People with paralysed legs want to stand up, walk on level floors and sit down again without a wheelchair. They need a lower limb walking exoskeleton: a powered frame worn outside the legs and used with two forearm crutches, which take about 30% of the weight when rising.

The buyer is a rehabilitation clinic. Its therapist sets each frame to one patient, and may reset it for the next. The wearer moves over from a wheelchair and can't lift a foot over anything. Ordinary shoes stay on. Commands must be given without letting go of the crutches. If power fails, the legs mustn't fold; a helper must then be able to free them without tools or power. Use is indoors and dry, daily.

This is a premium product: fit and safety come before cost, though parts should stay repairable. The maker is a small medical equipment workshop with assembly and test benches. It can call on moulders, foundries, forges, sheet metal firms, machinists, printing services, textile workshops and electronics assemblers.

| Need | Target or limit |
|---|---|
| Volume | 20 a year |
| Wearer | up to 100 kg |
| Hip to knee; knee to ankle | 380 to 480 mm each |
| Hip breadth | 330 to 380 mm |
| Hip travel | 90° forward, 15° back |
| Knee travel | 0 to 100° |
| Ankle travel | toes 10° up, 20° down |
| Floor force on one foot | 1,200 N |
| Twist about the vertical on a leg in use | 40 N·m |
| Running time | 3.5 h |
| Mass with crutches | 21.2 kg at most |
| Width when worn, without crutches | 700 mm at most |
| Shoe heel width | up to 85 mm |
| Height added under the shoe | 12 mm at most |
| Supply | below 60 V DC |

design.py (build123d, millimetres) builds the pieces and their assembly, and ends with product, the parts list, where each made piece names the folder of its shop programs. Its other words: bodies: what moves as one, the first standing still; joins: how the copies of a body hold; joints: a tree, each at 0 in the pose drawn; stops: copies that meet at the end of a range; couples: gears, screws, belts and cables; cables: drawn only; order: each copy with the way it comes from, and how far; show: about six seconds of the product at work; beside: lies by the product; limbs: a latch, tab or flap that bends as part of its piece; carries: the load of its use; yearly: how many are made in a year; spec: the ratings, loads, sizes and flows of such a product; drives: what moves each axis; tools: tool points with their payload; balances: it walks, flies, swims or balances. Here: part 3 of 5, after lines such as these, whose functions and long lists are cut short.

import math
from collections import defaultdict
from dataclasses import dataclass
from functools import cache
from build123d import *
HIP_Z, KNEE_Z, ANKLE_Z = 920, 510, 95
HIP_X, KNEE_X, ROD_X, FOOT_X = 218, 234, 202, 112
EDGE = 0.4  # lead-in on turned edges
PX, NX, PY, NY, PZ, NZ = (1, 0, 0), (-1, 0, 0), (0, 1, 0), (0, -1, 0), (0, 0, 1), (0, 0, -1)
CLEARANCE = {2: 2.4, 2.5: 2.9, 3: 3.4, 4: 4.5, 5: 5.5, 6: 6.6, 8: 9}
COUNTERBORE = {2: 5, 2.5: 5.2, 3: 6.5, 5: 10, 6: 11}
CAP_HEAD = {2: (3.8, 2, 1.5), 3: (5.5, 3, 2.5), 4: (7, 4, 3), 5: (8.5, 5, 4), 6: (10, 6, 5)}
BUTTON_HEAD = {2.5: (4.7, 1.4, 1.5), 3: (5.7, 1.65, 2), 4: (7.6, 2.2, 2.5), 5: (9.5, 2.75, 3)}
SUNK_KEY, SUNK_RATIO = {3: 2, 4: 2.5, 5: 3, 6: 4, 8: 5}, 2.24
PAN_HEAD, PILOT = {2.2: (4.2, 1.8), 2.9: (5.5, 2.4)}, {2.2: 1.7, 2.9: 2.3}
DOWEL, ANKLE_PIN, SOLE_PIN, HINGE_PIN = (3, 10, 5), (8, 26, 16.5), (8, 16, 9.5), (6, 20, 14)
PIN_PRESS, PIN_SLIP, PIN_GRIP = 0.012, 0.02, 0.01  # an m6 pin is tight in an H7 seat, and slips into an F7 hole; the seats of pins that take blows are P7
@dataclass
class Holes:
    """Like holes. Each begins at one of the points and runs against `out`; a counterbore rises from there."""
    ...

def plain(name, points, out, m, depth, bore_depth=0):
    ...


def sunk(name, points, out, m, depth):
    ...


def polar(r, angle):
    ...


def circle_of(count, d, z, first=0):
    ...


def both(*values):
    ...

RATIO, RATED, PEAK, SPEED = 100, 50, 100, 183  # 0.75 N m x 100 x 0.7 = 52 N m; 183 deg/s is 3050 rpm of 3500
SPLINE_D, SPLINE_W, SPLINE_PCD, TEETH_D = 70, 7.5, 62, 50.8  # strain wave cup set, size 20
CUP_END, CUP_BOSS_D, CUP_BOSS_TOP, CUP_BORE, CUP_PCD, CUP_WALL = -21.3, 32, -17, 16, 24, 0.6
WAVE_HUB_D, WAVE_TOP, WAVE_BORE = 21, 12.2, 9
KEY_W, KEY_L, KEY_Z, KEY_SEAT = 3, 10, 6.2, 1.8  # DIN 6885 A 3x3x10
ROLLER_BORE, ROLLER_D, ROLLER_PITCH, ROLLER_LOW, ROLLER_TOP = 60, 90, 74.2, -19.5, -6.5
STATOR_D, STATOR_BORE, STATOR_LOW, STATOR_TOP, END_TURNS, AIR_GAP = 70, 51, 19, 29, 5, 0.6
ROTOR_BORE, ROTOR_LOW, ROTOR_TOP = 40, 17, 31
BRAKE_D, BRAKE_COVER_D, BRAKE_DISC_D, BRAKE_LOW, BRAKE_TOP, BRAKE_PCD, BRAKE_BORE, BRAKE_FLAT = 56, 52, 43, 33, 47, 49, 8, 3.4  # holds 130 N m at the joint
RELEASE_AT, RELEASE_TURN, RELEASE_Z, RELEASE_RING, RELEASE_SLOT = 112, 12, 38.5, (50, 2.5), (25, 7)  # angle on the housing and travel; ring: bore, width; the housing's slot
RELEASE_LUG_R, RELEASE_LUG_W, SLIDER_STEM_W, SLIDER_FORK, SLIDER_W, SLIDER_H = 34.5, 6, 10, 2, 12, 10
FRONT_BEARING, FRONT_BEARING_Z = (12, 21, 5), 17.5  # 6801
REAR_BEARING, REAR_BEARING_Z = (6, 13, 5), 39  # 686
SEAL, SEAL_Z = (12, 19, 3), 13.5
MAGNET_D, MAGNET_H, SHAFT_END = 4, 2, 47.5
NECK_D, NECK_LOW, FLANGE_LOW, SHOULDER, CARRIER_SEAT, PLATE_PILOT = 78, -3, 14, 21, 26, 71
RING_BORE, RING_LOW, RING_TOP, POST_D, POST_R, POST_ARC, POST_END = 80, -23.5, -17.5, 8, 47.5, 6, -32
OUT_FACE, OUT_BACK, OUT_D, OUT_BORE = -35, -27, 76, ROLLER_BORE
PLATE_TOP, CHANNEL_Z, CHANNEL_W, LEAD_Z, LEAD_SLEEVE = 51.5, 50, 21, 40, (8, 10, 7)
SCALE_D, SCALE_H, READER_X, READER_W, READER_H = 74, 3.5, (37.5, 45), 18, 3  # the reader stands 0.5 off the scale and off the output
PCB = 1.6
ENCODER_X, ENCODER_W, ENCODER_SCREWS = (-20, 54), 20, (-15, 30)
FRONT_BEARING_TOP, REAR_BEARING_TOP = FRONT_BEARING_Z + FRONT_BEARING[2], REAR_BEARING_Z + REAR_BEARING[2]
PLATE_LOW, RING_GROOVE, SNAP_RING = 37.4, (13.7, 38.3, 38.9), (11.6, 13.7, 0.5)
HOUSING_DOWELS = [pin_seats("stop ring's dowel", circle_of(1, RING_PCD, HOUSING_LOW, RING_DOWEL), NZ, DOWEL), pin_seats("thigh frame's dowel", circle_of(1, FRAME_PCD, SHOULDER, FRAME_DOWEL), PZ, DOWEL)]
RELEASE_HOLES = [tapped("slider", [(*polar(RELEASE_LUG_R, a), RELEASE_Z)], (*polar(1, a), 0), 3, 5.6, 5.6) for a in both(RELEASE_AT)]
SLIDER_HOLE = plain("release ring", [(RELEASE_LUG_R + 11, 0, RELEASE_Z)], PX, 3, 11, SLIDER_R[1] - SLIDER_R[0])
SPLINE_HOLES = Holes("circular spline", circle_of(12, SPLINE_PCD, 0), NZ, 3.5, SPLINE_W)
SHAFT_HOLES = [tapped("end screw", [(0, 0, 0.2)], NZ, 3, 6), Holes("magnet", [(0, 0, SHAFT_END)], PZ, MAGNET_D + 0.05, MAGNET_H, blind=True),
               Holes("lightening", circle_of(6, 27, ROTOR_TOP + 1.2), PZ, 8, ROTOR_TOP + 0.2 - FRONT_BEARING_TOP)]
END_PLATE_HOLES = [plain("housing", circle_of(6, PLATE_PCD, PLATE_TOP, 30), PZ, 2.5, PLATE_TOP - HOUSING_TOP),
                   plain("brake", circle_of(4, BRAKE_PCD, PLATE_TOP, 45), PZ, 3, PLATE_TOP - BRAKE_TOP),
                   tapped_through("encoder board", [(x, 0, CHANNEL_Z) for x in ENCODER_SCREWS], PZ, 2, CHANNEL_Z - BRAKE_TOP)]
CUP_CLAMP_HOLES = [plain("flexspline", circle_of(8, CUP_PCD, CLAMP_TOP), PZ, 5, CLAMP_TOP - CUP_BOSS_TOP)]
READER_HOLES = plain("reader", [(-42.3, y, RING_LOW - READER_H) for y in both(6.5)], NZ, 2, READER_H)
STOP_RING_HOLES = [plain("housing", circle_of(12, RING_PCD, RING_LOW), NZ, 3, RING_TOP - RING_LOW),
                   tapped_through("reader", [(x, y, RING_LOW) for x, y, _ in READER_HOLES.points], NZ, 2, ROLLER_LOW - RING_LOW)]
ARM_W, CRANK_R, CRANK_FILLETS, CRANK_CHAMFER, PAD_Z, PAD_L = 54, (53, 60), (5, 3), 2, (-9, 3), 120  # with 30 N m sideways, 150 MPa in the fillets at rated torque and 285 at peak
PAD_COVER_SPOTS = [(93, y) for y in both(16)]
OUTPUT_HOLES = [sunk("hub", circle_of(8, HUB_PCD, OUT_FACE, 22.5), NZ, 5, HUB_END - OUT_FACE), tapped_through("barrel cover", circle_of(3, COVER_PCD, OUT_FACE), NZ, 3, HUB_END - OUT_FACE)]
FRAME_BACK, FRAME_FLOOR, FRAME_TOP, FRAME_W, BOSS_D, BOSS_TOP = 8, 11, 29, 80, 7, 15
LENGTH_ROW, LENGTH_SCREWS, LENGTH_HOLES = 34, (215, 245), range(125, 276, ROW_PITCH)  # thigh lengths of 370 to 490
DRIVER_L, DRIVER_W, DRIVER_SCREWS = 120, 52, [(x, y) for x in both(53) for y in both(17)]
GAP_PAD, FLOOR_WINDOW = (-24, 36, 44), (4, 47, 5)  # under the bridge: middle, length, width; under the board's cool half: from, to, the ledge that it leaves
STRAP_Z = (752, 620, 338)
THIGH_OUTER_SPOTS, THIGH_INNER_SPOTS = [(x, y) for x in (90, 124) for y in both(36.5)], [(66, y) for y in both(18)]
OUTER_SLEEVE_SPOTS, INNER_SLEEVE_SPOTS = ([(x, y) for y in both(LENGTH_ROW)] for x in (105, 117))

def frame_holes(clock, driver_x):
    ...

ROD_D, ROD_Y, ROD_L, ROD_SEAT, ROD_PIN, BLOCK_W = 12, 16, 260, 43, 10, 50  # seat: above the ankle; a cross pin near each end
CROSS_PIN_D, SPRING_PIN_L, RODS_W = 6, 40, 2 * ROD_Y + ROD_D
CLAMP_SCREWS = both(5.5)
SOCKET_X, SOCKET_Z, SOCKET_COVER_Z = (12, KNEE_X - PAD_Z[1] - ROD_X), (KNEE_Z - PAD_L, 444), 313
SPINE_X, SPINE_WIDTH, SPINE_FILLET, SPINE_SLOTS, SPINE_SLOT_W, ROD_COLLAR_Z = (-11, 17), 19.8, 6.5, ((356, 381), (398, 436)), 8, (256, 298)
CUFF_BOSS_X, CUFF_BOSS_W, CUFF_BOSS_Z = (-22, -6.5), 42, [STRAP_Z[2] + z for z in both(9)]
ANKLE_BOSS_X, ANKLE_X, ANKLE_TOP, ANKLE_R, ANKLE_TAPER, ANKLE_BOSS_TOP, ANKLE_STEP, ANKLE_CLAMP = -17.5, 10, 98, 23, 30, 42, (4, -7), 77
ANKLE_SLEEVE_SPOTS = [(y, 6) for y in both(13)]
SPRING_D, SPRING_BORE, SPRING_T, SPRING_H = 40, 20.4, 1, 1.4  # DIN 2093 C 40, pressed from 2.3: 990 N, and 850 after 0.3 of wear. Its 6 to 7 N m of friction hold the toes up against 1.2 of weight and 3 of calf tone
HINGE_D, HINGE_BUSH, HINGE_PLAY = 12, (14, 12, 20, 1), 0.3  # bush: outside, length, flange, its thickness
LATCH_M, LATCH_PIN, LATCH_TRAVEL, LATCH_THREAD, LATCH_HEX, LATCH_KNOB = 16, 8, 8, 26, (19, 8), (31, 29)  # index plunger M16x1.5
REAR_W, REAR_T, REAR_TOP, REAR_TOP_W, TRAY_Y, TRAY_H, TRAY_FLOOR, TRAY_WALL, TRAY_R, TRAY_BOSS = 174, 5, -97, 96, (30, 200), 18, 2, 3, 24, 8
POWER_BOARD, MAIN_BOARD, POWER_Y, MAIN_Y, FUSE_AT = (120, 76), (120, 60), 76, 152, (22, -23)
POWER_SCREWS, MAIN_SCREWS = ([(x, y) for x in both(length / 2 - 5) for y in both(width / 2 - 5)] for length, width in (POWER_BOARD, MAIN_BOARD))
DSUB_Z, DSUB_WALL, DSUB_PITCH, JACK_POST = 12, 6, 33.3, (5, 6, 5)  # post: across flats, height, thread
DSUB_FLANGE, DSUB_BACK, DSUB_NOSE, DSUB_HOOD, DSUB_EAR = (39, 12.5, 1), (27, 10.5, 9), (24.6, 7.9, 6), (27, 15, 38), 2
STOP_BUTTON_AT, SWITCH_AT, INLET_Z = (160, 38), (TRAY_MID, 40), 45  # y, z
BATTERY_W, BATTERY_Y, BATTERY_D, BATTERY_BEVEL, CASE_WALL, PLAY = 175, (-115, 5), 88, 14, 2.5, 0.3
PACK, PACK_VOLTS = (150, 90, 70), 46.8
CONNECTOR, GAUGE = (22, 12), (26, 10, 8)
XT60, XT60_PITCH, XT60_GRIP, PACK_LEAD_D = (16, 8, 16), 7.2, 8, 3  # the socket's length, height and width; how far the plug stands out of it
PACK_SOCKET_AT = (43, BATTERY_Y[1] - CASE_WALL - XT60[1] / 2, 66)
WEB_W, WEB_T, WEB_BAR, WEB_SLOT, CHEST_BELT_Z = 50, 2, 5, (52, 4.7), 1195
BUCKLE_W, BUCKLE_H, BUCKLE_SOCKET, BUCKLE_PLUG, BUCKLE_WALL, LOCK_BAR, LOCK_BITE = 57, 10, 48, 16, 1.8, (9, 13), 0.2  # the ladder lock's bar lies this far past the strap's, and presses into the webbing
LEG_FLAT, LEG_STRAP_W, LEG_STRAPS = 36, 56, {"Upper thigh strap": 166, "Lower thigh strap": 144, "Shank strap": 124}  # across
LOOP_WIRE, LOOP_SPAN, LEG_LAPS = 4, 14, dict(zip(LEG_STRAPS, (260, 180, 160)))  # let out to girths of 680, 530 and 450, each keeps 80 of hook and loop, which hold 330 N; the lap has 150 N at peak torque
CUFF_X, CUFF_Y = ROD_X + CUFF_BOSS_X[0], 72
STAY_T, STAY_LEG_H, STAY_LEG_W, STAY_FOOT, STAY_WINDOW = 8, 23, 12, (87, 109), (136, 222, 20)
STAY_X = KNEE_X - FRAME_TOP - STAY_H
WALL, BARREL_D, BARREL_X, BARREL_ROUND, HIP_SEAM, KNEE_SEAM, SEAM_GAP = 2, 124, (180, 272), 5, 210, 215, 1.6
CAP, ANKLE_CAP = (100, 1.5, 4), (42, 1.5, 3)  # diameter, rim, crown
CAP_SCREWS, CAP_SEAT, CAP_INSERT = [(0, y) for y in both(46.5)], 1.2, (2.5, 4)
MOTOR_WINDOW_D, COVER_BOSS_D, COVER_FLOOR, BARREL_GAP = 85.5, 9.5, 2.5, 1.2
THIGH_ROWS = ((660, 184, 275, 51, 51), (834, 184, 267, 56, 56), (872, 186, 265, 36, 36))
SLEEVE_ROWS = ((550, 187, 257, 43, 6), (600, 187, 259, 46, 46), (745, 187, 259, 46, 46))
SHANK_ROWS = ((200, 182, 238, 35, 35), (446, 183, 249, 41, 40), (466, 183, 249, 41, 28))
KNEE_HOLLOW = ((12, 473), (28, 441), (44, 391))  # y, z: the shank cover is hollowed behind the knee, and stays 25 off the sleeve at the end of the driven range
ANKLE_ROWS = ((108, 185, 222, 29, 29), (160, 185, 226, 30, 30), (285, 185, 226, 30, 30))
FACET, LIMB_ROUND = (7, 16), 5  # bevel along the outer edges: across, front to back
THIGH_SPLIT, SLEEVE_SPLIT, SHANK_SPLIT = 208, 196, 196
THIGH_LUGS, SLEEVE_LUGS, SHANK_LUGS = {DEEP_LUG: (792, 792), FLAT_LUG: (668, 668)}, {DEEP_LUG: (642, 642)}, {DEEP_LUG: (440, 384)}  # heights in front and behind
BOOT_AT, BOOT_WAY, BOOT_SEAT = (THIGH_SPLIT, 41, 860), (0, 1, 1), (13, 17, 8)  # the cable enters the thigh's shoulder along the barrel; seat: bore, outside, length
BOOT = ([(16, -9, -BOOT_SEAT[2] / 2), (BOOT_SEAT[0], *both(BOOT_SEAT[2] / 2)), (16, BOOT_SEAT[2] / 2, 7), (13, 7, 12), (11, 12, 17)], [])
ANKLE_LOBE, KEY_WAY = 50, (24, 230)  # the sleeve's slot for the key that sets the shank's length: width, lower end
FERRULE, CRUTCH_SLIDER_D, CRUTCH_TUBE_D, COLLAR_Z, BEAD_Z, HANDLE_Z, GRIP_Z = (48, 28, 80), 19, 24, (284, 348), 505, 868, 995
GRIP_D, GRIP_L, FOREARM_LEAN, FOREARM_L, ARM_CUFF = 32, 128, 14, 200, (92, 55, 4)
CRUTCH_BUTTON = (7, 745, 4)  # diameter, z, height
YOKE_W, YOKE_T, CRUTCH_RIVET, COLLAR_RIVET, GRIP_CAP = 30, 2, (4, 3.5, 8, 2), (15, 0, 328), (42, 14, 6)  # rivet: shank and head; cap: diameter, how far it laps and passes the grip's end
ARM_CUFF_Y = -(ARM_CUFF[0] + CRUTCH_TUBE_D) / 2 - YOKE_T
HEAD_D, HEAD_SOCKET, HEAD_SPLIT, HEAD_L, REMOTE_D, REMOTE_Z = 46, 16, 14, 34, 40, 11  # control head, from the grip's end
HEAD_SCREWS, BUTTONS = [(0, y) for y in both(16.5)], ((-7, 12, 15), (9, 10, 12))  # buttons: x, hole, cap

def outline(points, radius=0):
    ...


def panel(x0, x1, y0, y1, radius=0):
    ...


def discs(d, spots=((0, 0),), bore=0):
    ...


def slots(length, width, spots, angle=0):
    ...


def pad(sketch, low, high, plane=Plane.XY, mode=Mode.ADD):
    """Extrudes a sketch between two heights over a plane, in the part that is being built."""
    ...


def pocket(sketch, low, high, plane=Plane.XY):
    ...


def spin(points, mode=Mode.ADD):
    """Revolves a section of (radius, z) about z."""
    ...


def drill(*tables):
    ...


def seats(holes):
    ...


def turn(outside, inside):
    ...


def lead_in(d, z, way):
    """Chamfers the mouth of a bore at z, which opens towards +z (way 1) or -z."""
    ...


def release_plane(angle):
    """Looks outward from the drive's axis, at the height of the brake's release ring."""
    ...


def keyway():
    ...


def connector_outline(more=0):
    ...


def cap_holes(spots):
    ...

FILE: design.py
@cache
def limb(rows, inset=0, facet=FACET):
    """A faceted body through rows; with an inset, the room inside it, open at both ends."""
    sections = []
    for k, (z, x0, x1, front, rear) in enumerate(rows):
        x0, x1, y0, y1 = x0 + inset, x1 - inset, 1.1 * inset - front, rear - 1.1 * inset
        across, along = facet[0] - 0.3 * inset, facet[1] - 0.65 * inset
        past = 0.1 * bool(inset) * ((k == len(rows) - 1) - (k == 0))
        corners = [(x0, y0), (x1 - across, y0), (x1, y0 + along), (x1, y1 - along), (x1 - across, y1), (x0, y1)]
        sections.append(Plane.XY.offset(z + past) * outline(corners, LIMB_ROUND - inset))
    with BuildPart() as body:
        loft(sections, ruled=True)
    return body.part


def faces_at(rows, z):
    """How far front and rear lie from the leg's middle at a height."""
    low, high = next((a, b) for a, b in zip(rows, rows[1:]) if a[0] <= z <= b[0])
    return [a + (b - a) * (z - low[0]) / (high[0] - low[0]) for a, b in zip(low[3:], high[3:])]


def seam_holes(rows, split, lugs):
    """Screws in front and behind tie the outer shell to the lugs of the inner: the lug and the hole of each."""
    return [(lug, plain("seam", [(split + 5, s * (faces_at(rows, z)[s > 0] - lug[0]), z)], (0, s, 0), 2, WALL, 2)) for lug, heights in lugs.items() for s, z in zip((-1, 1), heights)]


def scoop(line, inset=0):
    """Takes away what lies behind a line of (y, z)."""
    if line:
        pocket(outline([(y - 1.1 * inset, z) for y, z in line] + [(BARREL_D, line[-1][1]), (BARREL_D, line[0][1])]), 0, 2 * BARREL_X[1], Plane.YZ)


def shell(rows, split, side, lugs, joint_z, fixings, hollow=()):
    """The outer (side 1) or inner half of a limb cover, with a screw well at each fixing."""
    add(limb(rows))
    scoop(hollow)
    with BuildPart() as room:
        add(limb(rows, WALL))
        scoop(hollow, WALL)
        for holes in fixings:
            for x, y, z in holes.points:
                pocket(discs(COVER_BOSS_D, [(y, z)]), *sorted((x - side * COVER_FLOOR, x + side * BARREL_D)), Plane.YZ)
    add(room.part, mode=Mode.SUBTRACT)
    pocket(panel(*both(BARREL_D), 0, HIP_Z), *sorted((split + side * 0.15, split - side * BARREL_D)), Plane.YZ)
    pocket(discs(BARREL_D + 2 * BARREL_GAP, [(0, joint_z)]), 0, 2 * BARREL_X[1], Plane.YZ)
    for x, y, z in [p for holes in fixings for p in holes.points]:
        if side * (x - split) < COVER_FLOOR:  # this well reaches past the seam to its frame
            pad(discs(COVER_BOSS_D, [(y, z)]), *sorted((x - side * COVER_FLOOR, split + side)), Plane.YZ)
    drill(*fixings)
    for (seat, *depths, pilot), holes in seam_holes(rows, split, lugs):
        (x, y, z), s = holes.points[0], holes.out[1]
        root, face, back = (y - s * (depth - seat) for depth in (WALL / 2, *depths))
        if side > 0:
            pocket(panel(split, x + 3 + PLAY, face + s * 0.1, back), z - 4 - PLAY, z + 4 + PLAY)
            drill(holes)
        else:
            pad(outline([(split - 4, root), (split - 0.15, root), (split - 0.15, face), (x + 3, face), (x + 3, back), (split - 4, back)]), z - 4, z + 4)
            drill(Holes("seam", holes.points, holes.out, pilot, 10))


def wells(x, side, spots):
    return plain("frame", [(x + side * COVER_FLOOR, y, z) for y, z in spots], (side, 0, 0), 3, COVER_FLOOR, 60)


THIGH_WELLS = {1: [wells(HIP_X + FRAME_TOP, 1, [(y, HIP_Z - x) for x, y in THIGH_OUTER_SPOTS])], -1: [wells(HIP_X + FRAME_BACK, -1, [(y, HIP_Z - x) for x, y in THIGH_INNER_SPOTS])]}
SLEEVE_WELLS = {1: [wells(KNEE_X - FRAME_BACK, 1, [(y, KNEE_Z + x) for x, y in OUTER_SLEEVE_SPOTS])], -1: [wells(KNEE_X - FRAME_TOP, -1, [(y, KNEE_Z + x) for x, y in INNER_SLEEVE_SPOTS])]}
SHANK_WELLS = {1: [wells(KNEE_X - PAD_Z[0], 1, [(y, KNEE_Z - x) for x, y in PAD_COVER_SPOTS]), wells(ROD_X + SPINE_X[1], 1, [(0, STRAP_Z[2])])],
               -1: [wells(ROD_X + SPINE_X[0], -1, [(0, SOCKET_COVER_Z)])]}


@cache
def thigh_cover(side):
    with BuildPart() as cover:
        shell(THIGH_ROWS, THIGH_SPLIT, side, THIGH_LUGS, HIP_Z, THIGH_WELLS[side])
        seat = Plane(BOOT_AT, x_dir=(side, 0, 0), z_dir=BOOT_WAY)  # the shells close in the groove of the cable's boot
        pad(discs(BOOT_SEAT[1]) & panel(0.15, BOOT_SEAT[1], *both(BOOT_SEAT[1])), *both(BOOT_SEAT[2] / 2), seat)
        pocket(discs(BOOT_SEAT[0]), *both(BOOT_SEAT[2]), seat)
    return cover.part


def make_left_thigh_outer_cover():
    return thigh_cover(1)


def make_left_thigh_inner_cover():
    return thigh_cover(-1)


@cache
def make_left_outer_sleeve():
    with BuildPart() as sleeve:
        shell(SLEEVE_ROWS, SLEEVE_SPLIT, 1, SLEEVE_LUGS, KNEE_Z, SLEEVE_WELLS[1])
    return sleeve.part


@cache
def make_left_inner_sleeve():
    with BuildPart() as sleeve:
        shell(SLEEVE_ROWS, SLEEVE_SPLIT, -1, SLEEVE_LUGS, KNEE_Z, SLEEVE_WELLS[-1])
        for y in both(LENGTH_ROW):
            pocket(Pos(y, KNEE_Z) * panel(*both(STAY_LEG_W / 2 + 0.4), STAY_FOOT[0] - 0.4, STAY_FOOT[1] + 0.4, 2), STAY_X, KNEE_X - FRAME_TOP, Plane.YZ)
    return sleeve.part


@cache
def make_left_shank_outer_cover():
    with BuildPart() as cover:
        shell(SHANK_ROWS, SHANK_SPLIT, 1, SHANK_LUGS, KNEE_Z, SHANK_WELLS[1], KNEE_HOLLOW)
    return cover.part


@cache
def make_left_shank_inner_cover():
    with BuildPart() as cover:
        shell(SHANK_ROWS, SHANK_SPLIT, -1, SHANK_LUGS, KNEE_Z, SHANK_WELLS[-1], KNEE_HOLLOW)
        pocket(panel(*both(CUFF_BOSS_W / 2 + 0.5), CUFF_BOSS_Z[0] - SPINE_FILLET - 1, CUFF_BOSS_Z[1] + SPINE_FILLET + 1, 2), CUFF_X, SHANK_SPLIT, Plane.YZ)
        pocket(discs(7, [(y, sum(ROD_COLLAR_Z) / 2) for y in CLAMP_SCREWS]), CUFF_X, SHANK_SPLIT, Plane.YZ)  # for the key that sets the shank's length
    return cover.part


def other_hand(part):
    with BuildPart() as mirrored:
        add(mirror(part, Plane.YZ, mode=Mode.PRIVATE))
    return mirrored.part


def make_right_thigh_outer_cover():
    return other_hand(thigh_cover(1))


def make_right_thigh_inner_cover():
    return other_hand(thigh_cover(-1))


def make_right_outer_sleeve():
    return other_hand(make_left_outer_sleeve())


def make_right_inner_sleeve():
    return other_hand(make_left_inner_sleeve())


def make_right_shank_outer_cover():
    return other_hand(make_left_shank_outer_cover())


def make_right_shank_inner_cover():
    return other_hand(make_left_shank_inner_cover())


ANKLE_FACE = ANKLE_ROWS[0][2]
ANKLE_SLEEVE_HOLES = sunk("ankle plate", [(ANKLE_FACE, y, ANKLE_Z + z) for y, z in ANKLE_SLEEVE_SPOTS], PX, 3, ANKLE_FACE - ROD_X - ANKLE_X)


def make_ankle_sleeve():
    pivot = [(0, ANKLE_Z)]
    with BuildPart() as sleeve:
        add(limb(ANKLE_ROWS, 0, (5, 9)))
        add(limb(ANKLE_ROWS, WALL, (5, 9)), mode=Mode.SUBTRACT)
        pocket(panel(*both(BLOCK_W / 2 + 0.5), 0, ANKLE_Z + ANKLE_BOSS_TOP + 1), 0, ROD_X - ANKLE_X, Plane.YZ)
        pad(discs(ANKLE_LOBE, pivot), ANKLE_FACE - 5, ANKLE_FACE, Plane.YZ)
        pad(discs(COVER_BOSS_D, [p[1:] for p in ANKLE_SLEEVE_HOLES.points]), ROD_X + ANKLE_X, ANKLE_FACE, Plane.YZ)
        pocket(discs(ANKLE_CAP[0] + 1, pivot), ANKLE_FACE, ANKLE_FACE + 5, Plane.YZ)
        pocket(discs(CAP_INSERT[0] + 1, pivot), ROD_X, ANKLE_FACE, Plane.YZ)
        pocket(panel(*both(KEY_WAY[0] / 2), KEY_WAY[1], KNEE_Z, 4), 0, ROD_X, Plane.YZ)
        drill(ANKLE_SLEEVE_HOLES)
    return sleeve.part


# ======== Control head and boards
HEAD_HOLES = Holes("screws", [(x, y, HEAD_SPLIT + 2) for x, y in HEAD_SCREWS], PZ, CLEARANCE[2], HEAD_SPLIT + 2 - REMOTE_Z - PCB, bore=COUNTERBORE[2], bore_depth=HEAD_L)
GRIP_HOLE = plain("grip", [(0, 0, WALL)], PZ, 3, WALL)


def make_control_head():
    r, grip = HEAD_D / 2, GRIP_D / 2 + 0.1
    with BuildPart() as head:
        spin([(0, 0), (grip, 0), (grip, -HEAD_SOCKET), (grip + WALL, -HEAD_SOCKET), (r, -2), (r, HEAD_SPLIT), (r - WALL, HEAD_SPLIT), (r - WALL, WALL), (0, WALL)])
        pad(discs(5.5, HEAD_SCREWS), WALL, REMOTE_Z)
        drill(Holes("screws", [(x, y, REMOTE_Z) for x, y in HEAD_SCREWS], PZ, PILOT[2.2], 7), GRIP_HOLE)
    return head.part


def make_control_cap():
    with BuildPart() as cap:
        for inset, mode in ((0, Mode.ADD), (WALL, Mode.SUBTRACT)):
            with BuildSketch(Plane.XZ) as section:
                add(panel(0, HEAD_D / 2 - inset, HEAD_SPLIT + 0.2, HEAD_L - inset))
                fillet(section.vertices().group_by(Axis.X)[-1].sort_by(Axis.Y)[-1], 7.5 - inset)
            revolve(axis=Axis.Z, mode=mode)
        pad(discs(7.5, HEAD_SCREWS), REMOTE_Z + PCB, HEAD_L - WALL)
        pad(discs(10, HEAD_SCREWS), HEAD_SPLIT + 4, HEAD_L - 4)
        for x, hole, _ in BUTTONS:
            pocket(discs(hole + 0.1, [(x, 0)]), HEAD_SPLIT, HEAD_L)
        drill(HEAD_HOLES)
    return cap.part


def board(sketch, spots, hole, peg=None):
    with BuildPart() as blank:
        pad(sketch, 0, PCB)
        pocket(discs(hole, spots), 0, PCB)
        if peg:
            pocket(discs(2.4, [peg]), 0, PCB)
    return blank.part


def make_driver_board():
    return board(panel(*both(DRIVER_L / 2, DRIVER_W / 2)), DRIVER_SCREWS, 3.2)


def make_encoder_board():
    return board(panel(*ENCODER_X, *both(ENCODER_W / 2)), [(x, 0) for x in ENCODER_SCREWS], 2.2)


def make_main_board():
    return board(panel(*both(MAIN_BOARD[0] / 2, MAIN_BOARD[1] / 2)), MAIN_SCREWS, 3.2)


def make_power_board():
    return board(panel(*both(POWER_BOARD[0] / 2, POWER_BOARD[1] / 2)), POWER_SCREWS, 3.2, FUSE_AT)


def make_remote_board():
    return board(discs(REMOTE_D), HEAD_SCREWS, 2.7)


# ======== Bought parts
def shank(m, length):
    return [(m / 2, 0.12 * m - length), (0.38 * m, -length), (0, -length)]


def hexagon(across_flats):
    with BuildSketch() as sketch:
        RegularPolygon(across_flats / 2, 6, major_radius=False)
    return sketch.sketch


def key_socket(key, top, depth):
    pocket(hexagon(key), top - depth, top)


def make_cap_screw(m, length):
    d, h, key = CAP_HEAD[m]
    with BuildPart() as screw:
        spin([(0, h), (d / 2 - 0.08 * m, h), (d / 2, 0.9 * h), (d / 2, 0), (m / 2, 0), *shank(m, length)])
        key_socket(key, h, 0.55 * h)
    return screw.part


def make_button_screw(m, length):
    d, h, key = BUTTON_HEAD[m]
    with BuildPart() as screw:
        with BuildSketch(Plane.XZ):
            with BuildLine():
                Polyline((d / 2, 0.15 * h), (d / 2, 0), (m / 2, 0), *shank(m, length), (0, h), (0.22 * d, h))
                RadiusArc((0.22 * d, h), (d / 2, 0.15 * h), 0.6 * d)
            make_face()
        revolve(axis=Axis.Z)
        key_socket(key, h, 0.6 * h)
    return screw.part


def make_countersunk_screw(m, length):
    r = SUNK_RATIO * m / 2
    with BuildPart() as screw:
        spin([(0, 0), (r, 0), (m / 2, m / 2 - r), *shank(m, length)])
        key_socket(SUNK_KEY[m], 0, 0.44 * m)
    return screw.part


def make_tapping_screw(m, length):
    d, h = PAN_HEAD[m]
    with BuildPart() as screw:
        spin([(0, h), (d / 3, h), (d / 2, 0.55 * h), (d / 2, 0), (m / 2, 0), (m / 2, 0.8 * m - length), (0.1 * m, -length), (0, -length)])
        for angle in (0, 90):
            pocket(slots(d / 2, d / 9, [(0, 0)], angle), h / 2, h)
    return screw.part


def make_ring(bore, d, height, edge=0.0):
    with BuildPart() as ring:
        pad(discs(d, bore=bore), 0, height)
        if edge:
            chamfer(ring.edges().filter_by(GeomType.CIRCLE), edge)
    return ring.part


def make_dowel(pin):
    return make_ring(0, pin[0] + PIN_PRESS, pin[1], EDGE)


def make_spring_pin():
    """ISO 8752, drawn as it sits in its hole."""
    with BuildPart() as pin:
        add(make_ring(0.6 * CROSS_PIN_D, CROSS_PIN_D, SPRING_PIN_L, EDGE))
        pocket(panel(0, CROSS_PIN_D, *both(0.3)), 0, SPRING_PIN_L)
    return pin.part


def make_retaining_ring():
    with BuildPart() as ring:
        add(make_ring(*SNAP_RING))
        pocket(panel(0, SNAP_RING[1], *both(2)), 0, SNAP_RING[2])
    return ring.part


def make_inner_ring(bore, d, width):
    return make_ring(bore, bore + 0.32 * (d - bore), width, 0.25)


def make_outer_ring(bore, d, width):
    """With its shields, which stand back from the faces."""
    with BuildPart() as ring:
        add(make_ring(d - 0.32 * (d - bore), d, width, 0.3))
        pad(discs(d - 1, bore=bore + 0.32 * (d - bore) + 0.1), 0.3, width - 0.3)
    return ring.part


def make_circular_spline():
    with BuildPart() as ring:
        add(make_ring(0, SPLINE_D, SPLINE_W, 0.7))
        pocket(discs(TEETH_D + 0.1), 0, SPLINE_W)
        drill(SPLINE_HOLES)
    return ring.part


def make_flexspline():
    r, t, boss, floor = TEETH_D / 2 - 0.2, CUP_WALL, CUP_BOSS_D / 2, CUP_END + 1
    with BuildPart() as cup:
        spin([(CUP_BORE / 2, CUP_END), (boss, CUP_END), (boss, floor), (r - 2.4, floor), (r - t / 2, floor + 2), (r - t / 2, -t), (r, 0), (r, SPLINE_W), (r - 1.5 * t, SPLINE_W),
              (r - 1.5 * t, floor + 2.3), (r - 2.7, floor + t), (boss, floor + t), (boss, CUP_BOSS_TOP), (CUP_BORE / 2, CUP_BOSS_TOP)])
        pocket(discs(CLEARANCE[5], CUP_CLAMP_HOLES[0].points), CUP_END, CUP_BOSS_TOP)
    return cup.part


def make_wave_generator():
    ball, track = 3.5, 0.82 * TEETH_D
    with BuildPart() as plug:
        pad(discs(0.95 * TEETH_D), 0, SPLINE_W - 0.3)
        pocket(discs(track + 0.8 * ball, bore=track - 0.8 * ball), SPLINE_W / 2, SPLINE_W)
        pad(discs(ball, circle_of(23, track, 0)), SPLINE_W / 2, (SPLINE_W + ball) / 2)
        pad(discs(WAVE_HUB_D), 0, WAVE_TOP)
        pocket(discs(WAVE_BORE), 0, WAVE_TOP)
        lead_in(WAVE_BORE, WAVE_TOP, 1)
        pocket(panel(*both(KEY_W / 2), 0, WAVE_BORE / 2 + 1.4), 0, WAVE_TOP)
    return plug.part


def make_key():
    with BuildPart() as key:
        pad(keyway(), WAVE_BORE / 2 - KEY_SEAT, WAVE_BORE / 2 - KEY_SEAT + KEY_W, Plane.ZX)
    return key.part


def make_roller_outer_ring():
    r, p, mid = ROLLER_D / 2, ROLLER_PITCH / 2 + 0.25, (ROLLER_LOW + ROLLER_TOP) / 2
    with BuildPart() as ring:
        spin([(p, ROLLER_LOW), (r - 0.6, ROLLER_LOW), (r, ROLLER_LOW + 0.6), (r, ROLLER_TOP - 0.6), (r - 0.6, ROLLER_TOP), (p, ROLLER_TOP), (p, mid + 3.5), (p + 3.5, mid), (p, mid - 3.5)])
    return ring.part


def make_roller_inner_ring():
    r, p, mid = ROLLER_BORE / 2, ROLLER_PITCH / 2 - 0.25, (ROLLER_LOW + ROLLER_TOP) / 2
    with BuildPart() as ring:
        spin([(p, ROLLER_LOW), (r + 0.6, ROLLER_LOW), (r, ROLLER_LOW + 0.6), (r, ROLLER_TOP - 0.6), (r + 0.6, ROLLER_TOP), (p, ROLLER_TOP), (p, mid + 3.5), (p + 0.4, mid + 3.5), (p + 3.9, mid), (p + 0.4, mid - 3.5), (p, mid - 3.5)])
    return ring.part


def make_motor_stator():
    with BuildPart() as stack:
        add(make_ring(STATOR_BORE, STATOR_D, STATOR_TOP - STATOR_LOW, 0.3))
        with PolarLocations(STATOR_BORE / 2, 18):
            Box(2.4, 1.2, STATOR_D, mode=Mode.SUBTRACT)
    return stack.part


def make_motor_windings():
    stack = STATOR_TOP - STATOR_LOW
    with BuildPart() as windings:
        with Locations((0, 0, -END_TURNS), (0, 0, stack)):
            add(make_ring(STATOR_BORE + 2.6, STATOR_D - 4, END_TURNS, 1.2))
        with Locations((0, 0, -END_TURNS), (0, 0, stack + END_TURNS)):
            with PolarLocations((STATOR_BORE + STATOR_D) / 4, 18):
                Box(10, 1, 1.5 * END_TURNS, mode=Mode.SUBTRACT)
    return windings.part


def make_motor_rotor():
    with BuildPart() as rotor:
        add(make_ring(ROTOR_BORE, STATOR_BORE - 2 * AIR_GAP, ROTOR_TOP - ROTOR_LOW, 0.3))
        with PolarLocations(STATOR_BORE / 2 - AIR_GAP, 20):
            Box(5.4, 0.5, STATOR_D, mode=Mode.SUBTRACT)
    return rotor.part


def make_brake_body():
    low = BRAKE_LOW
    with BuildPart() as brake:
        pad(discs(BRAKE_D, bore=18), low, BRAKE_TOP)
        pocket(discs(BRAKE_D, bore=BRAKE_COVER_D), low, low + 2)
        pocket(discs(BRAKE_DISC_D + 1), low + 1.5, low + 3.6)  # the disc runs between cover plate and armature
        pocket(discs(3, END_PLATE_HOLES[1].points), BRAKE_TOP - 7, BRAKE_TOP)
        pocket(discs(BRAKE_D, bore=RELEASE_RING[0] - 0.1), *[RELEASE_Z + z for z in both(RELEASE_RING[1] / 2 + 0.05)])
    return brake.part


def make_brake_release_ring():
    with BuildPart() as ring:
        for angle in both(RELEASE_AT):
            pad(panel(*both(RELEASE_LUG_W / 2, RELEASE_LUG_W / 2)), BRAKE_D / 2 + 0.2, RELEASE_LUG_R, release_plane(angle))
        pad(discs(BRAKE_D + 1, bore=RELEASE_RING[0]), *[RELEASE_Z + z for z in both(RELEASE_RING[1] / 2)])
        drill(*RELEASE_HOLES)
    return ring.part


def make_brake_disc():
    with BuildPart() as disc:
        pad(discs(BRAKE_DISC_D), BRAKE_LOW + 1.55, BRAKE_LOW + 3.55)
        pad(discs(14), BRAKE_LOW, BRAKE_LOW + 4)
        pocket(discs(BRAKE_BORE) & panel(*both(BRAKE_BORE), -BRAKE_BORE, BRAKE_FLAT + 0.02), BRAKE_LOW, BRAKE_TOP)
    return disc.part


def make_shaft_seal():
    bore, d, h = SEAL
    with BuildPart() as seal:
        spin([(d / 2, 0), (d / 2, h), (bore / 2 + 0.6, h), (bore / 2, 0.8), (bore / 2 + 0.5, 0.3), (bore / 2 + 1.3, h - 0.9), (d / 2 - 1, h - 0.9), (d / 2 - 1, 0)])
    return seal.part


def make_encoder_reader():
    with BuildPart() as reader:
        pad(panel(-READER_X[1], -READER_X[0], *both(READER_W / 2), 1), RING_LOW - READER_H, RING_LOW)
        drill(READER_HOLES)
    return reader.part


def make_block(length, width, height, corner):
    with BuildPart() as block:
        pad(panel(*both(length / 2, width / 2), corner), 0, height)
    return block.part


def make_disc_spring():
    with BuildPart() as spring:
        spin([(SPRING_D / 2, 0), (SPRING_D / 2, SPRING_T), (SPRING_BORE / 2, SPRING_H + 0.1), (SPRING_BORE / 2, SPRING_H + 0.1 - SPRING_T)])
    return spring.part


def make_hinge_bush():
    d, length, flange, t = HINGE_BUSH
    with BuildPart() as bush:
        spin([(HINGE_D / 2 + 0.02, t), (flange / 2, t), (flange / 2, 0), (d / 2, 0), (d / 2, t + 0.8 - length), (d / 2 - 0.4, t - length), (HINGE_D / 2 + 0.02, t - length)])
    return bush.part


def make_hinge_latch_body():
    with BuildPart() as body:
        turn([(LATCH_M, -LATCH_THREAD, 0)], [])
        pad(hexagon(LATCH_HEX[0]), 0, LATCH_HEX[1])
        pocket(discs(LATCH_PIN + 0.06), -LATCH_THREAD, LATCH_HEX[1])
    return body.part


def make_hinge_latch_plunger():
    low, r, height = LATCH_HEX[1], LATCH_KNOB[0] / 2, LATCH_KNOB[1]
    with BuildPart() as plunger:
        turn([(LATCH_PIN, -LATCH_THREAD - LATCH_TRAVEL, low + 1)], [])
        with BuildSketch(Plane.XZ) as knob:
            add(outline([(0, low), (0.6 * r, low), (0.6 * r, low + 0.35 * height), (r, low + 0.6 * height), (r, low + 0.85 * height), (0.5 * r, low + height), (0, low + height)]))
            fillet(knob.vertices().filter_by(lambda v: v.X > 0 and v.Y > low + 1), 5)
        revolve(axis=Axis.Z)
    return plunger.part


def dsub_outline(size, more=0):
    return panel(*both(size[0] / 2 + more, size[1] / 2 + more), 2)


DSUB_POSTS = plain("jack posts", [(x, 0, DSUB_FLANGE[2]) for x in both(DSUB_PITCH / 2)], PZ, 3, DSUB_FLANGE[2])
DSUB_SCREWS = plain("plug", [(x, 0, DSUB_FLANGE[2] + JACK_POST[1] + DSUB_EAR) for x in both(DSUB_PITCH / 2)], PZ, 3, DSUB_EAR)


def make_leg_socket():
    with BuildPart() as socket:
        pad(dsub_outline(DSUB_BACK), -DSUB_BACK[2], 0)
        pad(dsub_outline(DSUB_FLANGE), 0, DSUB_FLANGE[2])
        pad(dsub_outline(DSUB_NOSE), 0, DSUB_FLANGE[2] + DSUB_NOSE[2])
        drill(DSUB_POSTS)
    return socket.part


def make_leg_plug():
    ears = DSUB_FLANGE[2] + JACK_POST[1]
    with BuildPart() as plug:
        pad(dsub_outline(DSUB_HOOD), DSUB_FLANGE[2] + 0.5, DSUB_HOOD[2])
        chamfer(plug.edges().group_by(Axis.Z)[-1], 1.5)
        pad(dsub_outline(DSUB_FLANGE), ears, ears + DSUB_EAR)
        pocket(dsub_outline(DSUB_NOSE, 0.1), 0, ears + 0.2)
        drill(DSUB_SCREWS)
    return plug.part


def make_jack_post():
    flats, height, thread = JACK_POST
    with BuildPart() as post:
        pad(hexagon(flats), 0, height)
        spin([(0, 0), (1.5, 0), *shank(3, height)])
        pocket(discs(3), height - thread, height)
    return post.part


def make_cable_boot():
    """Moulded over the leg's cable, where its cores branch to both drivers."""
    with BuildPart() as boot:
        turn(*BOOT)
    return boot.part


def make_stop_button_body():
    with BuildPart() as body:
        turn([(16, -9.5, 0), (20, 0, 5)], [])
        pad(panel(*both(5.5, 5.5), 1), -28, -9.5)
        for x in both(3):
            for y in both(3.5):
                pad(Pos(x, y) * panel(*both(1.4, 0.25)), -34, -28)
    return body.part


def make_stop_button_head():
    with BuildPart() as head:
        pad(discs(30), 13, 27)
        fillet(head.edges().group_by(Axis.Z)[-1], 7)
        pad(discs(13), 5, 13)
    return head.part


def make_rocker_switch():
    with BuildPart() as switch:
        turn([(19.7, -14, 0), (23, 0, 2)], [])
        pad(outline([(-7, 2), (7, 2), (7, 6), (0, 3), (-7, 2.5)]), *both(5), Plane.YZ)
        pad(outline([(-9.9, -WALL), (9.9, -WALL), (10.6, -WALL - 0.2), (9.5, -13), (-9.5, -13), (-10.6, -WALL - 0.2)]), *both(1.4), Plane.XZ)  # sprung wings
        for y in both(3.5):
            pad(Pos(0, y) * panel(*both(2.4, 0.4)), -22, -14)
    return switch.part


def make_battery_pack():
    return make_block(PACK[1], PACK[2], PACK[0], 8)


def make_battery_gauge():
    length, width, depth = GAUGE
    with BuildPart() as gauge:
        pad(panel(*both(length / 2, width / 2), 1), -depth, 0)
        pad(panel(*both(length / 2 + 2, width / 2 + 2), 2), 0, 1)
        pad(discs(2.5, [(4 * k - 10, 0) for k in range(4)]), 1, 1.3)
        pad(discs(6, [(9, 0)]), 1, 1.6)
    return gauge.part


CONNECTOR_JOINT = BATTERY_Y[1] + 10


def make_battery_plug():
    with BuildPart() as plug:
        pad(connector_outline(), -CONNECTOR_JOINT, CASE_WALL + 2 - BATTERY_Y[1], Plane.XZ)
        pad(connector_outline(3), -BATTERY_Y[1] - 2, -BATTERY_Y[1], Plane.XZ)
        pad(connector_outline() & panel(-CONNECTOR[0], 0, 0, BATTERY_D), -BATTERY_Y[1], PACK_LEAD_D - PACK_SOCKET_AT[1], Plane.XZ)  # its leads leave to the side
        pocket(discs(4.4, [(x, INLET_Z) for x in both(3.6)]), -CONNECTOR_JOINT, 8 - CONNECTOR_JOINT, Plane.XZ)
    return plug.part


def xt60_outline(inset=0):
    """Two cut corners key it."""
    with BuildSketch() as sketch:
        add(panel(*both(XT60[1] / 2 - inset, XT60[2] / 2 - inset)))
        chamfer(sketch.vertices().group_by(Axis.Y)[-1], 2.5 - 0.6 * inset)
    return sketch.sketch


def make_pack_socket():
    with BuildPart() as socket:
        pad(xt60_outline(), 0, XT60[0], Plane.YZ)
        pocket(xt60_outline(0.8), XT60[0] / 2, XT60[0], Plane.YZ)
    return socket.part


def make_pack_plug():
    with BuildPart() as plug:
        pad(xt60_outline(0.78), XT60[0] / 2 + 0.5, XT60[0], Plane.YZ)  # it grips in the socket
        pad(xt60_outline(), XT60[0], XT60[0] + XT60_GRIP, Plane.YZ)
    return plug.part


def make_battery_inlet():
    with BuildPart() as inlet:
        pad(connector_outline(), -TRAY_Y[0] - WALL - 4, -CONNECTOR_JOINT - 0.5, Plane.XZ)
        pad(connector_outline(3), -TRAY_Y[0], 2 - TRAY_Y[0], Plane.XZ)
        pad(discs(4.2, [(x, INLET_Z) for x in both(3.6)]), -CONNECTOR_JOINT - 0.5, 7 - CONNECTOR_JOINT, Plane.XZ)
    return inlet.part


def buckle_body(length, way):
    """A half's outside from the joint to its strap bar, and on to the bar that pinches the strap's free end."""
    end = length + LOCK_BAR[1]
    side = [(0.05, BUCKLE_H / 2), (length - 12, BUCKLE_H / 2), (length - WEB_BAR, WEB_BAR / 2), (end, WEB_BAR / 2)]
    pad(outline([(way * x, z) for x, z in side + [(x, -z) for x, z in side[::-1]]]), *both(BUCKLE_W / 2), Plane.XZ)
    pad(panel(*both(end, BUCKLE_W / 2), 2), *both(BUCKLE_H), mode=Mode.INTERSECT)
    for x0, x1, top in ((length - WEB_BAR - WEB_SLOT[1], length - WEB_BAR, BUCKLE_H), (length, length + LOCK_BAR[0], BUCKLE_H), (length, end, WEB_T - LOCK_BITE - WEB_BAR / 2)):
        pocket(panel(*sorted((way * x0, way * x1)), *both(WEB_SLOT[0] / 2)), -BUCKLE_H, top)


def make_buckle_socket():
    room = both(BUCKLE_H / 2 - BUCKLE_WALL)
    with BuildPart() as socket:
        buckle_body(BUCKLE_SOCKET, 1)
        pocket(discs(26, [(21, y) for y in both(BUCKLE_W / 2 + 5)]), *both(BUCKLE_H))
        pocket(panel(0, 36, *both(24)), *room)
        pocket(panel(9, 33, *both(BUCKLE_W)), *room)
    return socket.part


def make_buckle_plug():
    room = both(BUCKLE_H / 2 - BUCKLE_WALL - 0.2)
    with BuildPart() as plug:
        buckle_body(BUCKLE_PLUG, -1)
        for s in (-1, 1):
            pad(outline([(x, s * y) for x, y in ((-1, 19), (-1, 23.8), (9.2, 23.8), (9.2, 28), (22, 26), (35, 14), (35, 10), (22, 19))]), *room)
        pad(panel(-1, 30, *both(3.5)), *room)
    return plug.part


def make_strap_loop():
    height = LEG_STRAP_W + 2 * LOOP_WIRE
    with BuildPart() as loop:
        with BuildLine(Plane.XZ):
            FilletPolyline(*[(a * LOOP_SPAN / 2, b * height / 2) for a, b in ((1, -1), (1, 1), (-1, 1), (-1, -1))], radius=LOOP_WIRE - 1, close=True)
        with BuildSketch():
            add(discs(LOOP_WIRE - 0.1, [(LOOP_SPAN / 2, 0)]))
        sweep()
    return loop.part


def make_push_button(hole, cap):
    with BuildPart() as button:
        pad(discs(cap), 0, 4)
        fillet(button.edges().group_by(Axis.Z)[-1], 2.5)
        pad(discs(hole), -11, 0)
        pad(discs(1, [(0, y) for y in both(2.5)]), -14, -11)
    return button.part


def make_ring_button(hole, cap):
    """A flat metal button in a ring that lights red, green or amber."""
    with BuildPart() as button:
        add(make_ring(0, cap, 2, EDGE))
        pocket(discs(cap - 3, bore=cap - 5.5), 1.5, 2)
        pad(discs(hole), -11, 0)
        pad(discs(1, circle_of(4, 5, 0)), -14, -11)
    return button.part


FOREARM = Plane((0, 0, GRIP_Z - 15), x_dir=PY, z_dir=(-math.sin(math.radians(FOREARM_LEAN)), 0, math.cos(math.radians(FOREARM_LEAN))))


def rivet_hole(at, out):
    return Holes("rivet", [tuple(at)], tuple(out), *CRUTCH_RIVET[:2], bore=CRUTCH_RIVET[2], bore_depth=CRUTCH_RIVET[3])


YOKE_RIVETS = [rivet_hole(FOREARM.from_local_coords((s * (ARM_CUFF[0] / 2 + YOKE_T - 0.3), ARM_CUFF_Y, FOREARM_L)), (0, s, 0)) for s in (-1, 1)]


def make_crutch_ferrule():
    foot, neck, height = FERRULE
    with BuildPart() as ferrule:
        spin([(0, 0), (foot / 2 - 4, 0), (foot / 2, 4), (foot / 2, 14), (foot / 2 - 5, 20), (neck / 2, height), (CRUTCH_SLIDER_D / 2, height), (CRUTCH_SLIDER_D / 2, 25), (0, 25)])
    return ferrule.part


def make_crutch_slider():
    with BuildPart() as tube:
        pad(discs(CRUTCH_SLIDER_D, bore=CRUTCH_SLIDER_D - 2.5), 25, BEAD_Z - 20)
    return tube.part


def make_crutch_collar():
    low, top = COLLAR_Z
    with BuildPart() as collar:
        spin([(CRUTCH_SLIDER_D / 2, low), (12.5, low), (16, top - 6), (15, top), (CRUTCH_TUBE_D / 2 - 1, top), (CRUTCH_TUBE_D / 2 - 1, low + 25), (CRUTCH_SLIDER_D / 2, low + 25)])
        drill(rivet_hole(COLLAR_RIVET, PX))
    return collar.part


def make_crutch_tube():
    low, top = COLLAR_Z[0] + 25, HANDLE_Z + 50
    with BuildPart() as tube:
        turn([(CRUTCH_TUBE_D - 2, low, BEAD_Z - 8), (CRUTCH_TUBE_D + 3, BEAD_Z - 8, BEAD_Z + 8), (CRUTCH_TUBE_D, BEAD_Z + 8, top)], [(CRUTCH_SLIDER_D, low, top)])
        pocket(discs(CRUTCH_BUTTON[0], [(0, CRUTCH_BUTTON[1])]), 0, CRUTCH_TUBE_D, Plane.XZ)
    return tube.part


def make_crutch_button():
    d, z, height = CRUTCH_BUTTON
    with BuildPart() as button:
        pad(discs(d, [(0, z)]), CRUTCH_SLIDER_D / 2, CRUTCH_TUBE_D / 2 + height, Plane.XZ)
        fillet(button.edges().sort_by(Axis.Y)[0], 2)
    return button.part


def make_crutch_handle():
    grip = Plane((0, 0, GRIP_Z), z_dir=PX)
    with BuildPart() as handle:
        loft([Plane.XY.offset(z) * slots(length, CRUTCH_TUBE_D + 5, [((length - CRUTCH_TUBE_D - 6) / 2, 0)]) for z, length in ((HANDLE_Z, 30), (GRIP_Z - 65, 34), (GRIP_Z - 32, 46), (GRIP_Z - 5, 70))], ruled=True)
        pad(discs(GRIP_D + 2), -5, 40, FOREARM)
        pad(discs(GRIP_D), 0, GRIP_L, grip)
        fillet(handle.edges().group_by(Axis.X)[-1], 5)
        pocket(discs(CRUTCH_TUBE_D), HANDLE_Z, HANDLE_Z + 50)
        pocket(discs(CRUTCH_TUBE_D), 10, 40, FOREARM)
        pocket(discs(PILOT[2.9]), GRIP_L - 10, GRIP_L, grip)
    return handle.part

def make_crutch_forearm_tube():
    with BuildPart() as tube:
        pad(discs(CRUTCH_TUBE_D, bore=CRUTCH_TUBE_D - 3), 10, FOREARM_L + 20, FOREARM)
    return tube.part


def make_crutch_cuff():
    d, height, t = ARM_CUFF
    with BuildPart() as cuff:
        with BuildSketch() as plan:
            add(discs(d, [(0, ARM_CUFF_Y)], d - 2 * t))
            add(panel(*both(0.36 * d), -2 * d, ARM_CUFF_Y), mode=Mode.SUBTRACT)
        pad(plan.sketch, FOREARM_L - height / 2, FOREARM_L + height / 2, FOREARM)
        drill(*YOKE_RIVETS)
    return cuff.part


def make_crutch_yoke():
    """A fork on the forearm tube, in which the cuff hangs on two rivets."""
    d, height, _ = ARM_CUFF
    across = Plane(FOREARM.from_local_coords((0, ARM_CUFF_Y, FOREARM_L)), x_dir=FOREARM.y_dir, z_dir=FOREARM.x_dir)
    with BuildPart() as yoke:
        pad(slots(d + YOKE_W, YOKE_W, [(d / 2, 0)]), *both(d), across)
        pad(discs(d + 2 * YOKE_T, [(0, ARM_CUFF_Y)]), 0, 2 * FOREARM_L, FOREARM, Mode.INTERSECT)
        pad(discs(CRUTCH_TUBE_D + 6), FOREARM_L - YOKE_W / 2, FOREARM_L + height / 2, FOREARM)
        pocket(discs(d, [(0, ARM_CUFF_Y)]), 0, 2 * FOREARM_L, FOREARM)
        pocket(discs(CRUTCH_TUBE_D), 10, FOREARM_L + 20, FOREARM)
        drill(*YOKE_RIVETS)
    return yoke.part


def make_crutch_rivet():
    d, length, head_d, head_h = CRUTCH_RIVET
    with BuildPart() as rivet:
        pad(discs(head_d), 0, head_h)
        fillet(rivet.edges().sort_by(Axis.Z)[-1], head_h - 0.4)
        pad(discs(d), -length, 0)
    return rivet.part


def make_crutch_grip_cap():
    """The control head takes its place on the right crutch."""
    d, lap, end = GRIP_CAP
    with BuildPart() as cap:
        pad(discs(d), -lap, end)
        fillet(cap.edges().sort_by(Axis.Z)[-1], 10)
        fillet(cap.edges().sort_by(Axis.Z)[0], 3)
        pocket(discs(GRIP_D), -lap, 0)
    return cap.part


def make_insert(m, length):
    with BuildPart() as insert:
        pad(discs(m + 1, bore=m), -length, 0)
    return insert.part


# ======== Where each copy sits, what it moves with, how it is joined, and in which order it goes in
PLACES, BODIES, JOINS, ORDER = defaultdict(list), defaultdict(list, waist=[]), [], []
JOINTS, STOPS, COUPLES, DRIVES, TOOLS, LIMBS, CABLES = [], [], [], [], [], [], []
SIDES = {1: "left", -1: "right"}


def frame(origin, x_dir=PX, z_dir=PZ):
    return Plane(origin, x_dir, z_dir).location


def point(place, p=(0, 0, 0)):
    return [round(v, 4) for v in (place * Pos(*p)).position]


def way(place, v):
    return [round(c, 6) for c in (place * Pos(*v)).position - place.position]


class Bench:
    """A group that is built aside, step by step. Places and ways are given in its own coordinates."""

    def __init__(self, name, body, place=Location()):
        self.name, self.body, self.place, self.steps = name, body, place, []

    def copy(self, piece, at=Location(), body=None):
        PLACES[piece].append(self.place * at)
        BODIES[body or self.body].append(f"{piece}-{len(PLACES[piece])}")
        return BODIES[body or self.body][-1]

    def step(self, names, side=None, travel=60, **more):
        self.steps.append({"put": list(names), **({"from": way(self.place, side), "travel": travel} if side else {}), **more})
        return names

    def put(self, piece, at=Location(), side=None, travel=60, body=None, join=None, **more):
        name, = self.step([self.copy(piece, at, body)], side, travel, **more)
        JOINS.extend([[name, *join]] if join else [])
        return name

    def screw(self, piece, holes, at=Location(), body=None):
        return self.step([self.copy(piece, at * seat, body) for seat in seats(holes)], way(at, holes.out), 70 if holes.bore_depth > 20 else 45)

    def press_in(self, pin, holes, into, at=Location(), body=None):
        names = self.step([self.copy("Dowel pin {}x{}".format(*pin), at * seat * Pos(0, 0, -pin[2]), body) for seat in seats(holes)], way(at, holes.out), pin[1])
        JOINS.extend([name, into, "press"] for name in names)
        return names[0]

    def take(self, group, side=None, travel=80, **more):
        ORDER.append({"group": group.name, "steps": group.steps})
        self.step(["@" + group.name], side, travel, **more)


def latest(piece):
    return f"{piece}-{len(PLACES[piece])}"


def cable(d, colour, *runs):
    """Each run is a body, its coordinates and the points there. A point may end with the way that the cable runs."""
    spots = [(body, Vector(point(place, p[:3])), p[3:] and Vector(way(place, p[3]))) for body, place, points in runs for p in points]
    chords = [Vector(), *[(b[1] - a[1]).normalized() for a, b in zip(spots, spots[1:])], Vector()]
    CABLES.append({"d": d, "finish": f"{colour} rubber", "through": [[body, list(p), list((given or a + b).normalized())] for (body, p, given), a, b in zip(spots, chords, chords[1:])]})


# Plugs on the boards: x, y, height. The driver's motor and power plugs lie flat and open past its ends
DRIVER_PLUGS = {"motor": (-66, 0, 4.3), "brake": (-41, 20.5, 8), "rotor encoder": (9, 21.5, 6), "joint encoder": (9, -21.5, 6), "power": (61, 0, 4.3), "bus": (40, -21.5, 6)}
POWER_PLUGS = {"battery": (0, -23, 17), "left leg": (51, 7, 17), "right leg": (-51, 7, 17), "switch": (42, 32, 8), "stop": (-42, 32, 8), "main": (0, 32, 6)}
MAIN_PLUGS = {"power": (0, -25, 6), "left leg": (54, 10, 6), "right leg": (-54, 10, 6), "stop": (-40, -24, 8)}
ENCODER_PLUG, REMOTE_PLUGS, MOTOR_PITCH = (48, 0, 6), ((-12, -7, 6), (10.5, -8, 6)), 3.5


def above(plug, rise):
    return plug[0], plug[1], plug[2] + rise


def build_drive(joint, thigh, link, place, clock, mid, output, half, driver_x):
    """A drive with its output, thigh half and driver. Returns the bench and the driver's place."""
    rotor, release, case = joint + " rotor", joint + " brake release", Rot(0, 0, clock)
    hub = Bench(joint + " output", link, place)
    seat = hub.put("Output hub")
    inner, _ = hub.step([hub.copy("Roller bearing inner ring"), hub.copy("Roller bearing outer ring", body=thigh)], NZ)
    JOINS.append([inner, seat, "glue"])  # retaining compound
    flexspline = hub.put("Flexspline", side=PZ)
    hub.put("Cup clamp", side=PZ)
    hub.screw("Cap screw M5x16 with thread lock", CUP_CLAMP_HOLES[0])

    spindle = Bench(joint + " spindle", rotor, place)
    shaft = spindle.put("Rotor shaft")
    magnets = spindle.put("Motor rotor", Pos(0, 0, ROTOR_LOW), NZ, join=(shaft, "glue"))
    spindle.put("Rotor encoder magnet", Pos(0, 0, SHAFT_END - MAGNET_H), PZ, join=(shaft, "glue"))

    end = Bench(joint + " brake", thigh, place)
    plate = end.put("End plate", case)
    end.put("Bearing shim", Pos(0, 0, REAR_BEARING_TOP), NZ)
    rear = end.step([end.copy("Rear bearing outer ring", Pos(0, 0, REAR_BEARING_Z)), end.copy("Rear bearing inner ring", Pos(0, 0, REAR_BEARING_Z), rotor)], NZ)
    end.put("Retaining ring", Pos(0, 0, REAR_BEARING_Z - 0.15 - SNAP_RING[2]), NZ, join=(plate, "snap"))
    brake, _, cam = end.step([end.copy("Brake body", case), end.copy("Brake disc", body=rotor), end.copy("Brake release ring", case * Rot(0, 0, -RELEASE_TURN / 2), release)], NZ)
    end.screw("Button screw M3x8", END_PLATE_HOLES[1], case)

    arm = Bench(joint + " arm", link, place * Rot(0, 0, 180))
    arm.put("Joint encoder ring", Pos(0, 0, OUT_BACK), PZ, join=(arm.put(output), "glue"))

    drive = Bench(joint + " drive", thigh, place)
    housing = drive.put("Drive housing", case)
    for holes in HOUSING_DOWELS:
        drive.press_in(DOWEL, holes, housing, case)
    tray = drive.put(half, side=PZ)  # before any lead hangs from the housing
    drive.screw("Cap screw M4x16 with thread lock", frame_holes(clock, driver_x)[0])
    drive.put("Lead sleeve", case * frame((PLATE_PILOT / 2, 0, LEAD_Z), PY, PX), way(case, PX), join=(housing, "press"))
    carrier = drive.put("Bearing carrier", side=PZ, join=(housing, "press"))
    front = drive.step([drive.copy("Front bearing outer ring", Pos(0, 0, FRONT_BEARING_Z)), drive.copy("Front bearing inner ring", Pos(0, 0, FRONT_BEARING_Z), rotor)], PZ)
    JOINS.extend([[front[0], carrier, "press"], [front[1], shaft, "press"], [rear[1], shaft, "press"]])
    drive.put("Circular spline", case, NZ)
    drive.screw("Cap screw M3x12 with thread lock", SPLINE_HOLES, case)
    stator, _ = drive.step([drive.copy(piece, case * Pos(0, 0, STATOR_LOW)) for piece in ("Motor stator", "Motor windings")], PZ)
    JOINS.append([stator, housing, "glue"])
    drive.take(spindle, PZ)  # a tube anvil backs the front bearing's inner ring through the seal's empty seat
    drive.put("Shaft seal", Pos(0, 0, SEAL_Z), NZ, join=(carrier, "press"))
    drive.put("Key", body=rotor, path=[way(place, (0, 4, 0)), way(place, (0, 0, -50))])
    wave = drive.put("Wave generator", side=NZ, body=rotor)
    drive.put("End washer", Pos(0, 0, -1), NZ, body=rotor)
    drive.screw("Cap screw M3x6 with thread lock", SHAFT_HOLES[0], Pos(0, 0, -1.2), rotor)
    drive.take(end, PZ)
    drive.screw("Button screw M2.5x8", END_PLATE_HOLES[0], case)
    drive.take(hub, NZ)
    ring = Rot(0, 0, 180 + mid)
    drive.put("Stop ring A" if mid > 0 else "Stop ring B", ring, NZ)
    drive.screw("Button screw M3x12 with thread lock", STOP_RING_HOLES[0], ring)
    drive.put("Joint encoder reader", ring, NZ)
    drive.screw("Cap screw M2x6", READER_HOLES, ring)
    drive.take(arm, NZ)
    drive.screw("Countersunk screw M5x12 with thread lock", OUTPUT_HOLES[0], body=link)
    encoder, driver = case * frame((0, 0, CHANNEL_Z + PCB), PX, NZ), Pos(driver_x, 0, BOSS_TOP)
    drive.put("Rotor encoder board", encoder, PZ)
    drive.screw("Cap screw M2x4", END_PLATE_HOLES[2], case * Pos(0, 0, PCB))
    drive.put("Thermal pad", Pos(driver_x + GAP_PAD[0], 0, FRAME_FLOOR), PZ, join=(tray, "glue"))
    drive.put("Driver board", driver, PZ)
    drive.screw("Button screw M3x8", frame_holes(clock, driver_x)[2], Pos(0, 0, PCB))

    run = lambda at, *points: (thigh, place * at, points)
    plug = DRIVER_PLUGS
    for k, (colour, y, z) in enumerate((("red", -1.6, -1.6), ("yellow", -1.6, 1.6), ("blue", 1.6, -1.6)), -1):
        x, pin, height = plug["motor"][0], MOTOR_PITCH * k, plug["motor"][2]
        cable(2.2, colour, run(case, (30, 1.5 * pin, STATOR_TOP + END_TURNS), (36, y, LEAD_Z + z), (44, y, LEAD_Z + z)), run(driver, (x - 18, pin + clock / 2, 18.5), (x - 4, pin, height), (x, pin, height)))
    cable(2, "black", run(case, (BRAKE_D / 2, 1.6, LEAD_Z + 1.6), (46, 1.6, LEAD_Z + 1.6)), run(driver, (-66, 3 + clock, 23), (-52, 14, 20), above(plug["brake"], 5), plug["brake"]))
    cable(2.5, "grey", run(encoder, ENCODER_PLUG, (56, -4.5, 10.5)), run(driver, (-66, 5 + clock, 25), (-50, 17, 20), (-2, 21.5, 17), plug["rotor encoder"]))
    s = math.copysign(1, mid)
    cable(2, "grey", run(ring, (-READER_X[1], 5 * s, -25), (-54.5, 7 * s, -23.5), (-56, 12 * s, -8)), run(Location(), (*polar(56, 38 * s), 12), (*polar(56.5, 38 * s), 27), (*polar(55, 22 * s), 35), (66, 16 * s, 35), (94, 16 * s, 35)),
          run(driver, (-30, -14, 19), (0, -20, 16), plug["joint encoder"]))

    axis = JOINTS[-1]["axis"]
    JOINTS.append({"name": rotor, "type": "hinge", "on": thigh, "moves": rotor, "at": point(place), "axis": axis})
    COUPLES.append({"follows": rotor, "drive": joint, "ratio": RATIO if JOINTS[-2]["moves"] == thigh else -RATIO, "between": [wave, flexspline], "unit": True})
    JOINTS.append({"name": release, "type": "hinge", "on": thigh, "moves": release, "at": point(place, (0, 0, RELEASE_Z)), "axis": way(place, PZ), "range": [0, RELEASE_TURN], "holds_by": [cam, brake]})
    DRIVES.append({"joint": joint, "by": [stator, magnets], "rated": RATED, "peak": PEAK, "speed": SPEED, "brake": True})
    return drive, place * driver


def put_slider(bench, piece, joint, place, angle):
    at = place * Rot(0, 0, angle - RELEASE_TURN / 2)
    bench.put(piece, at, way(at, PX), 40, joint + " brake release")
    bench.screw("Cap screw M3x16 with thread lock", SLIDER_HOLE, at, joint + " brake release")


def put_cap(bench, name, place, spots, cover, body=None):
    for x, y in spots:
        bench.put("Cap insert", place * Pos(x, y, 0), way(place, PZ), body=body, join=(cover, "press"))  # melted in
    bench.put(name, place, way(place, PZ), body=body)
    bench.screw("Button screw M2.5x5", cap_holes(spots), place, body)
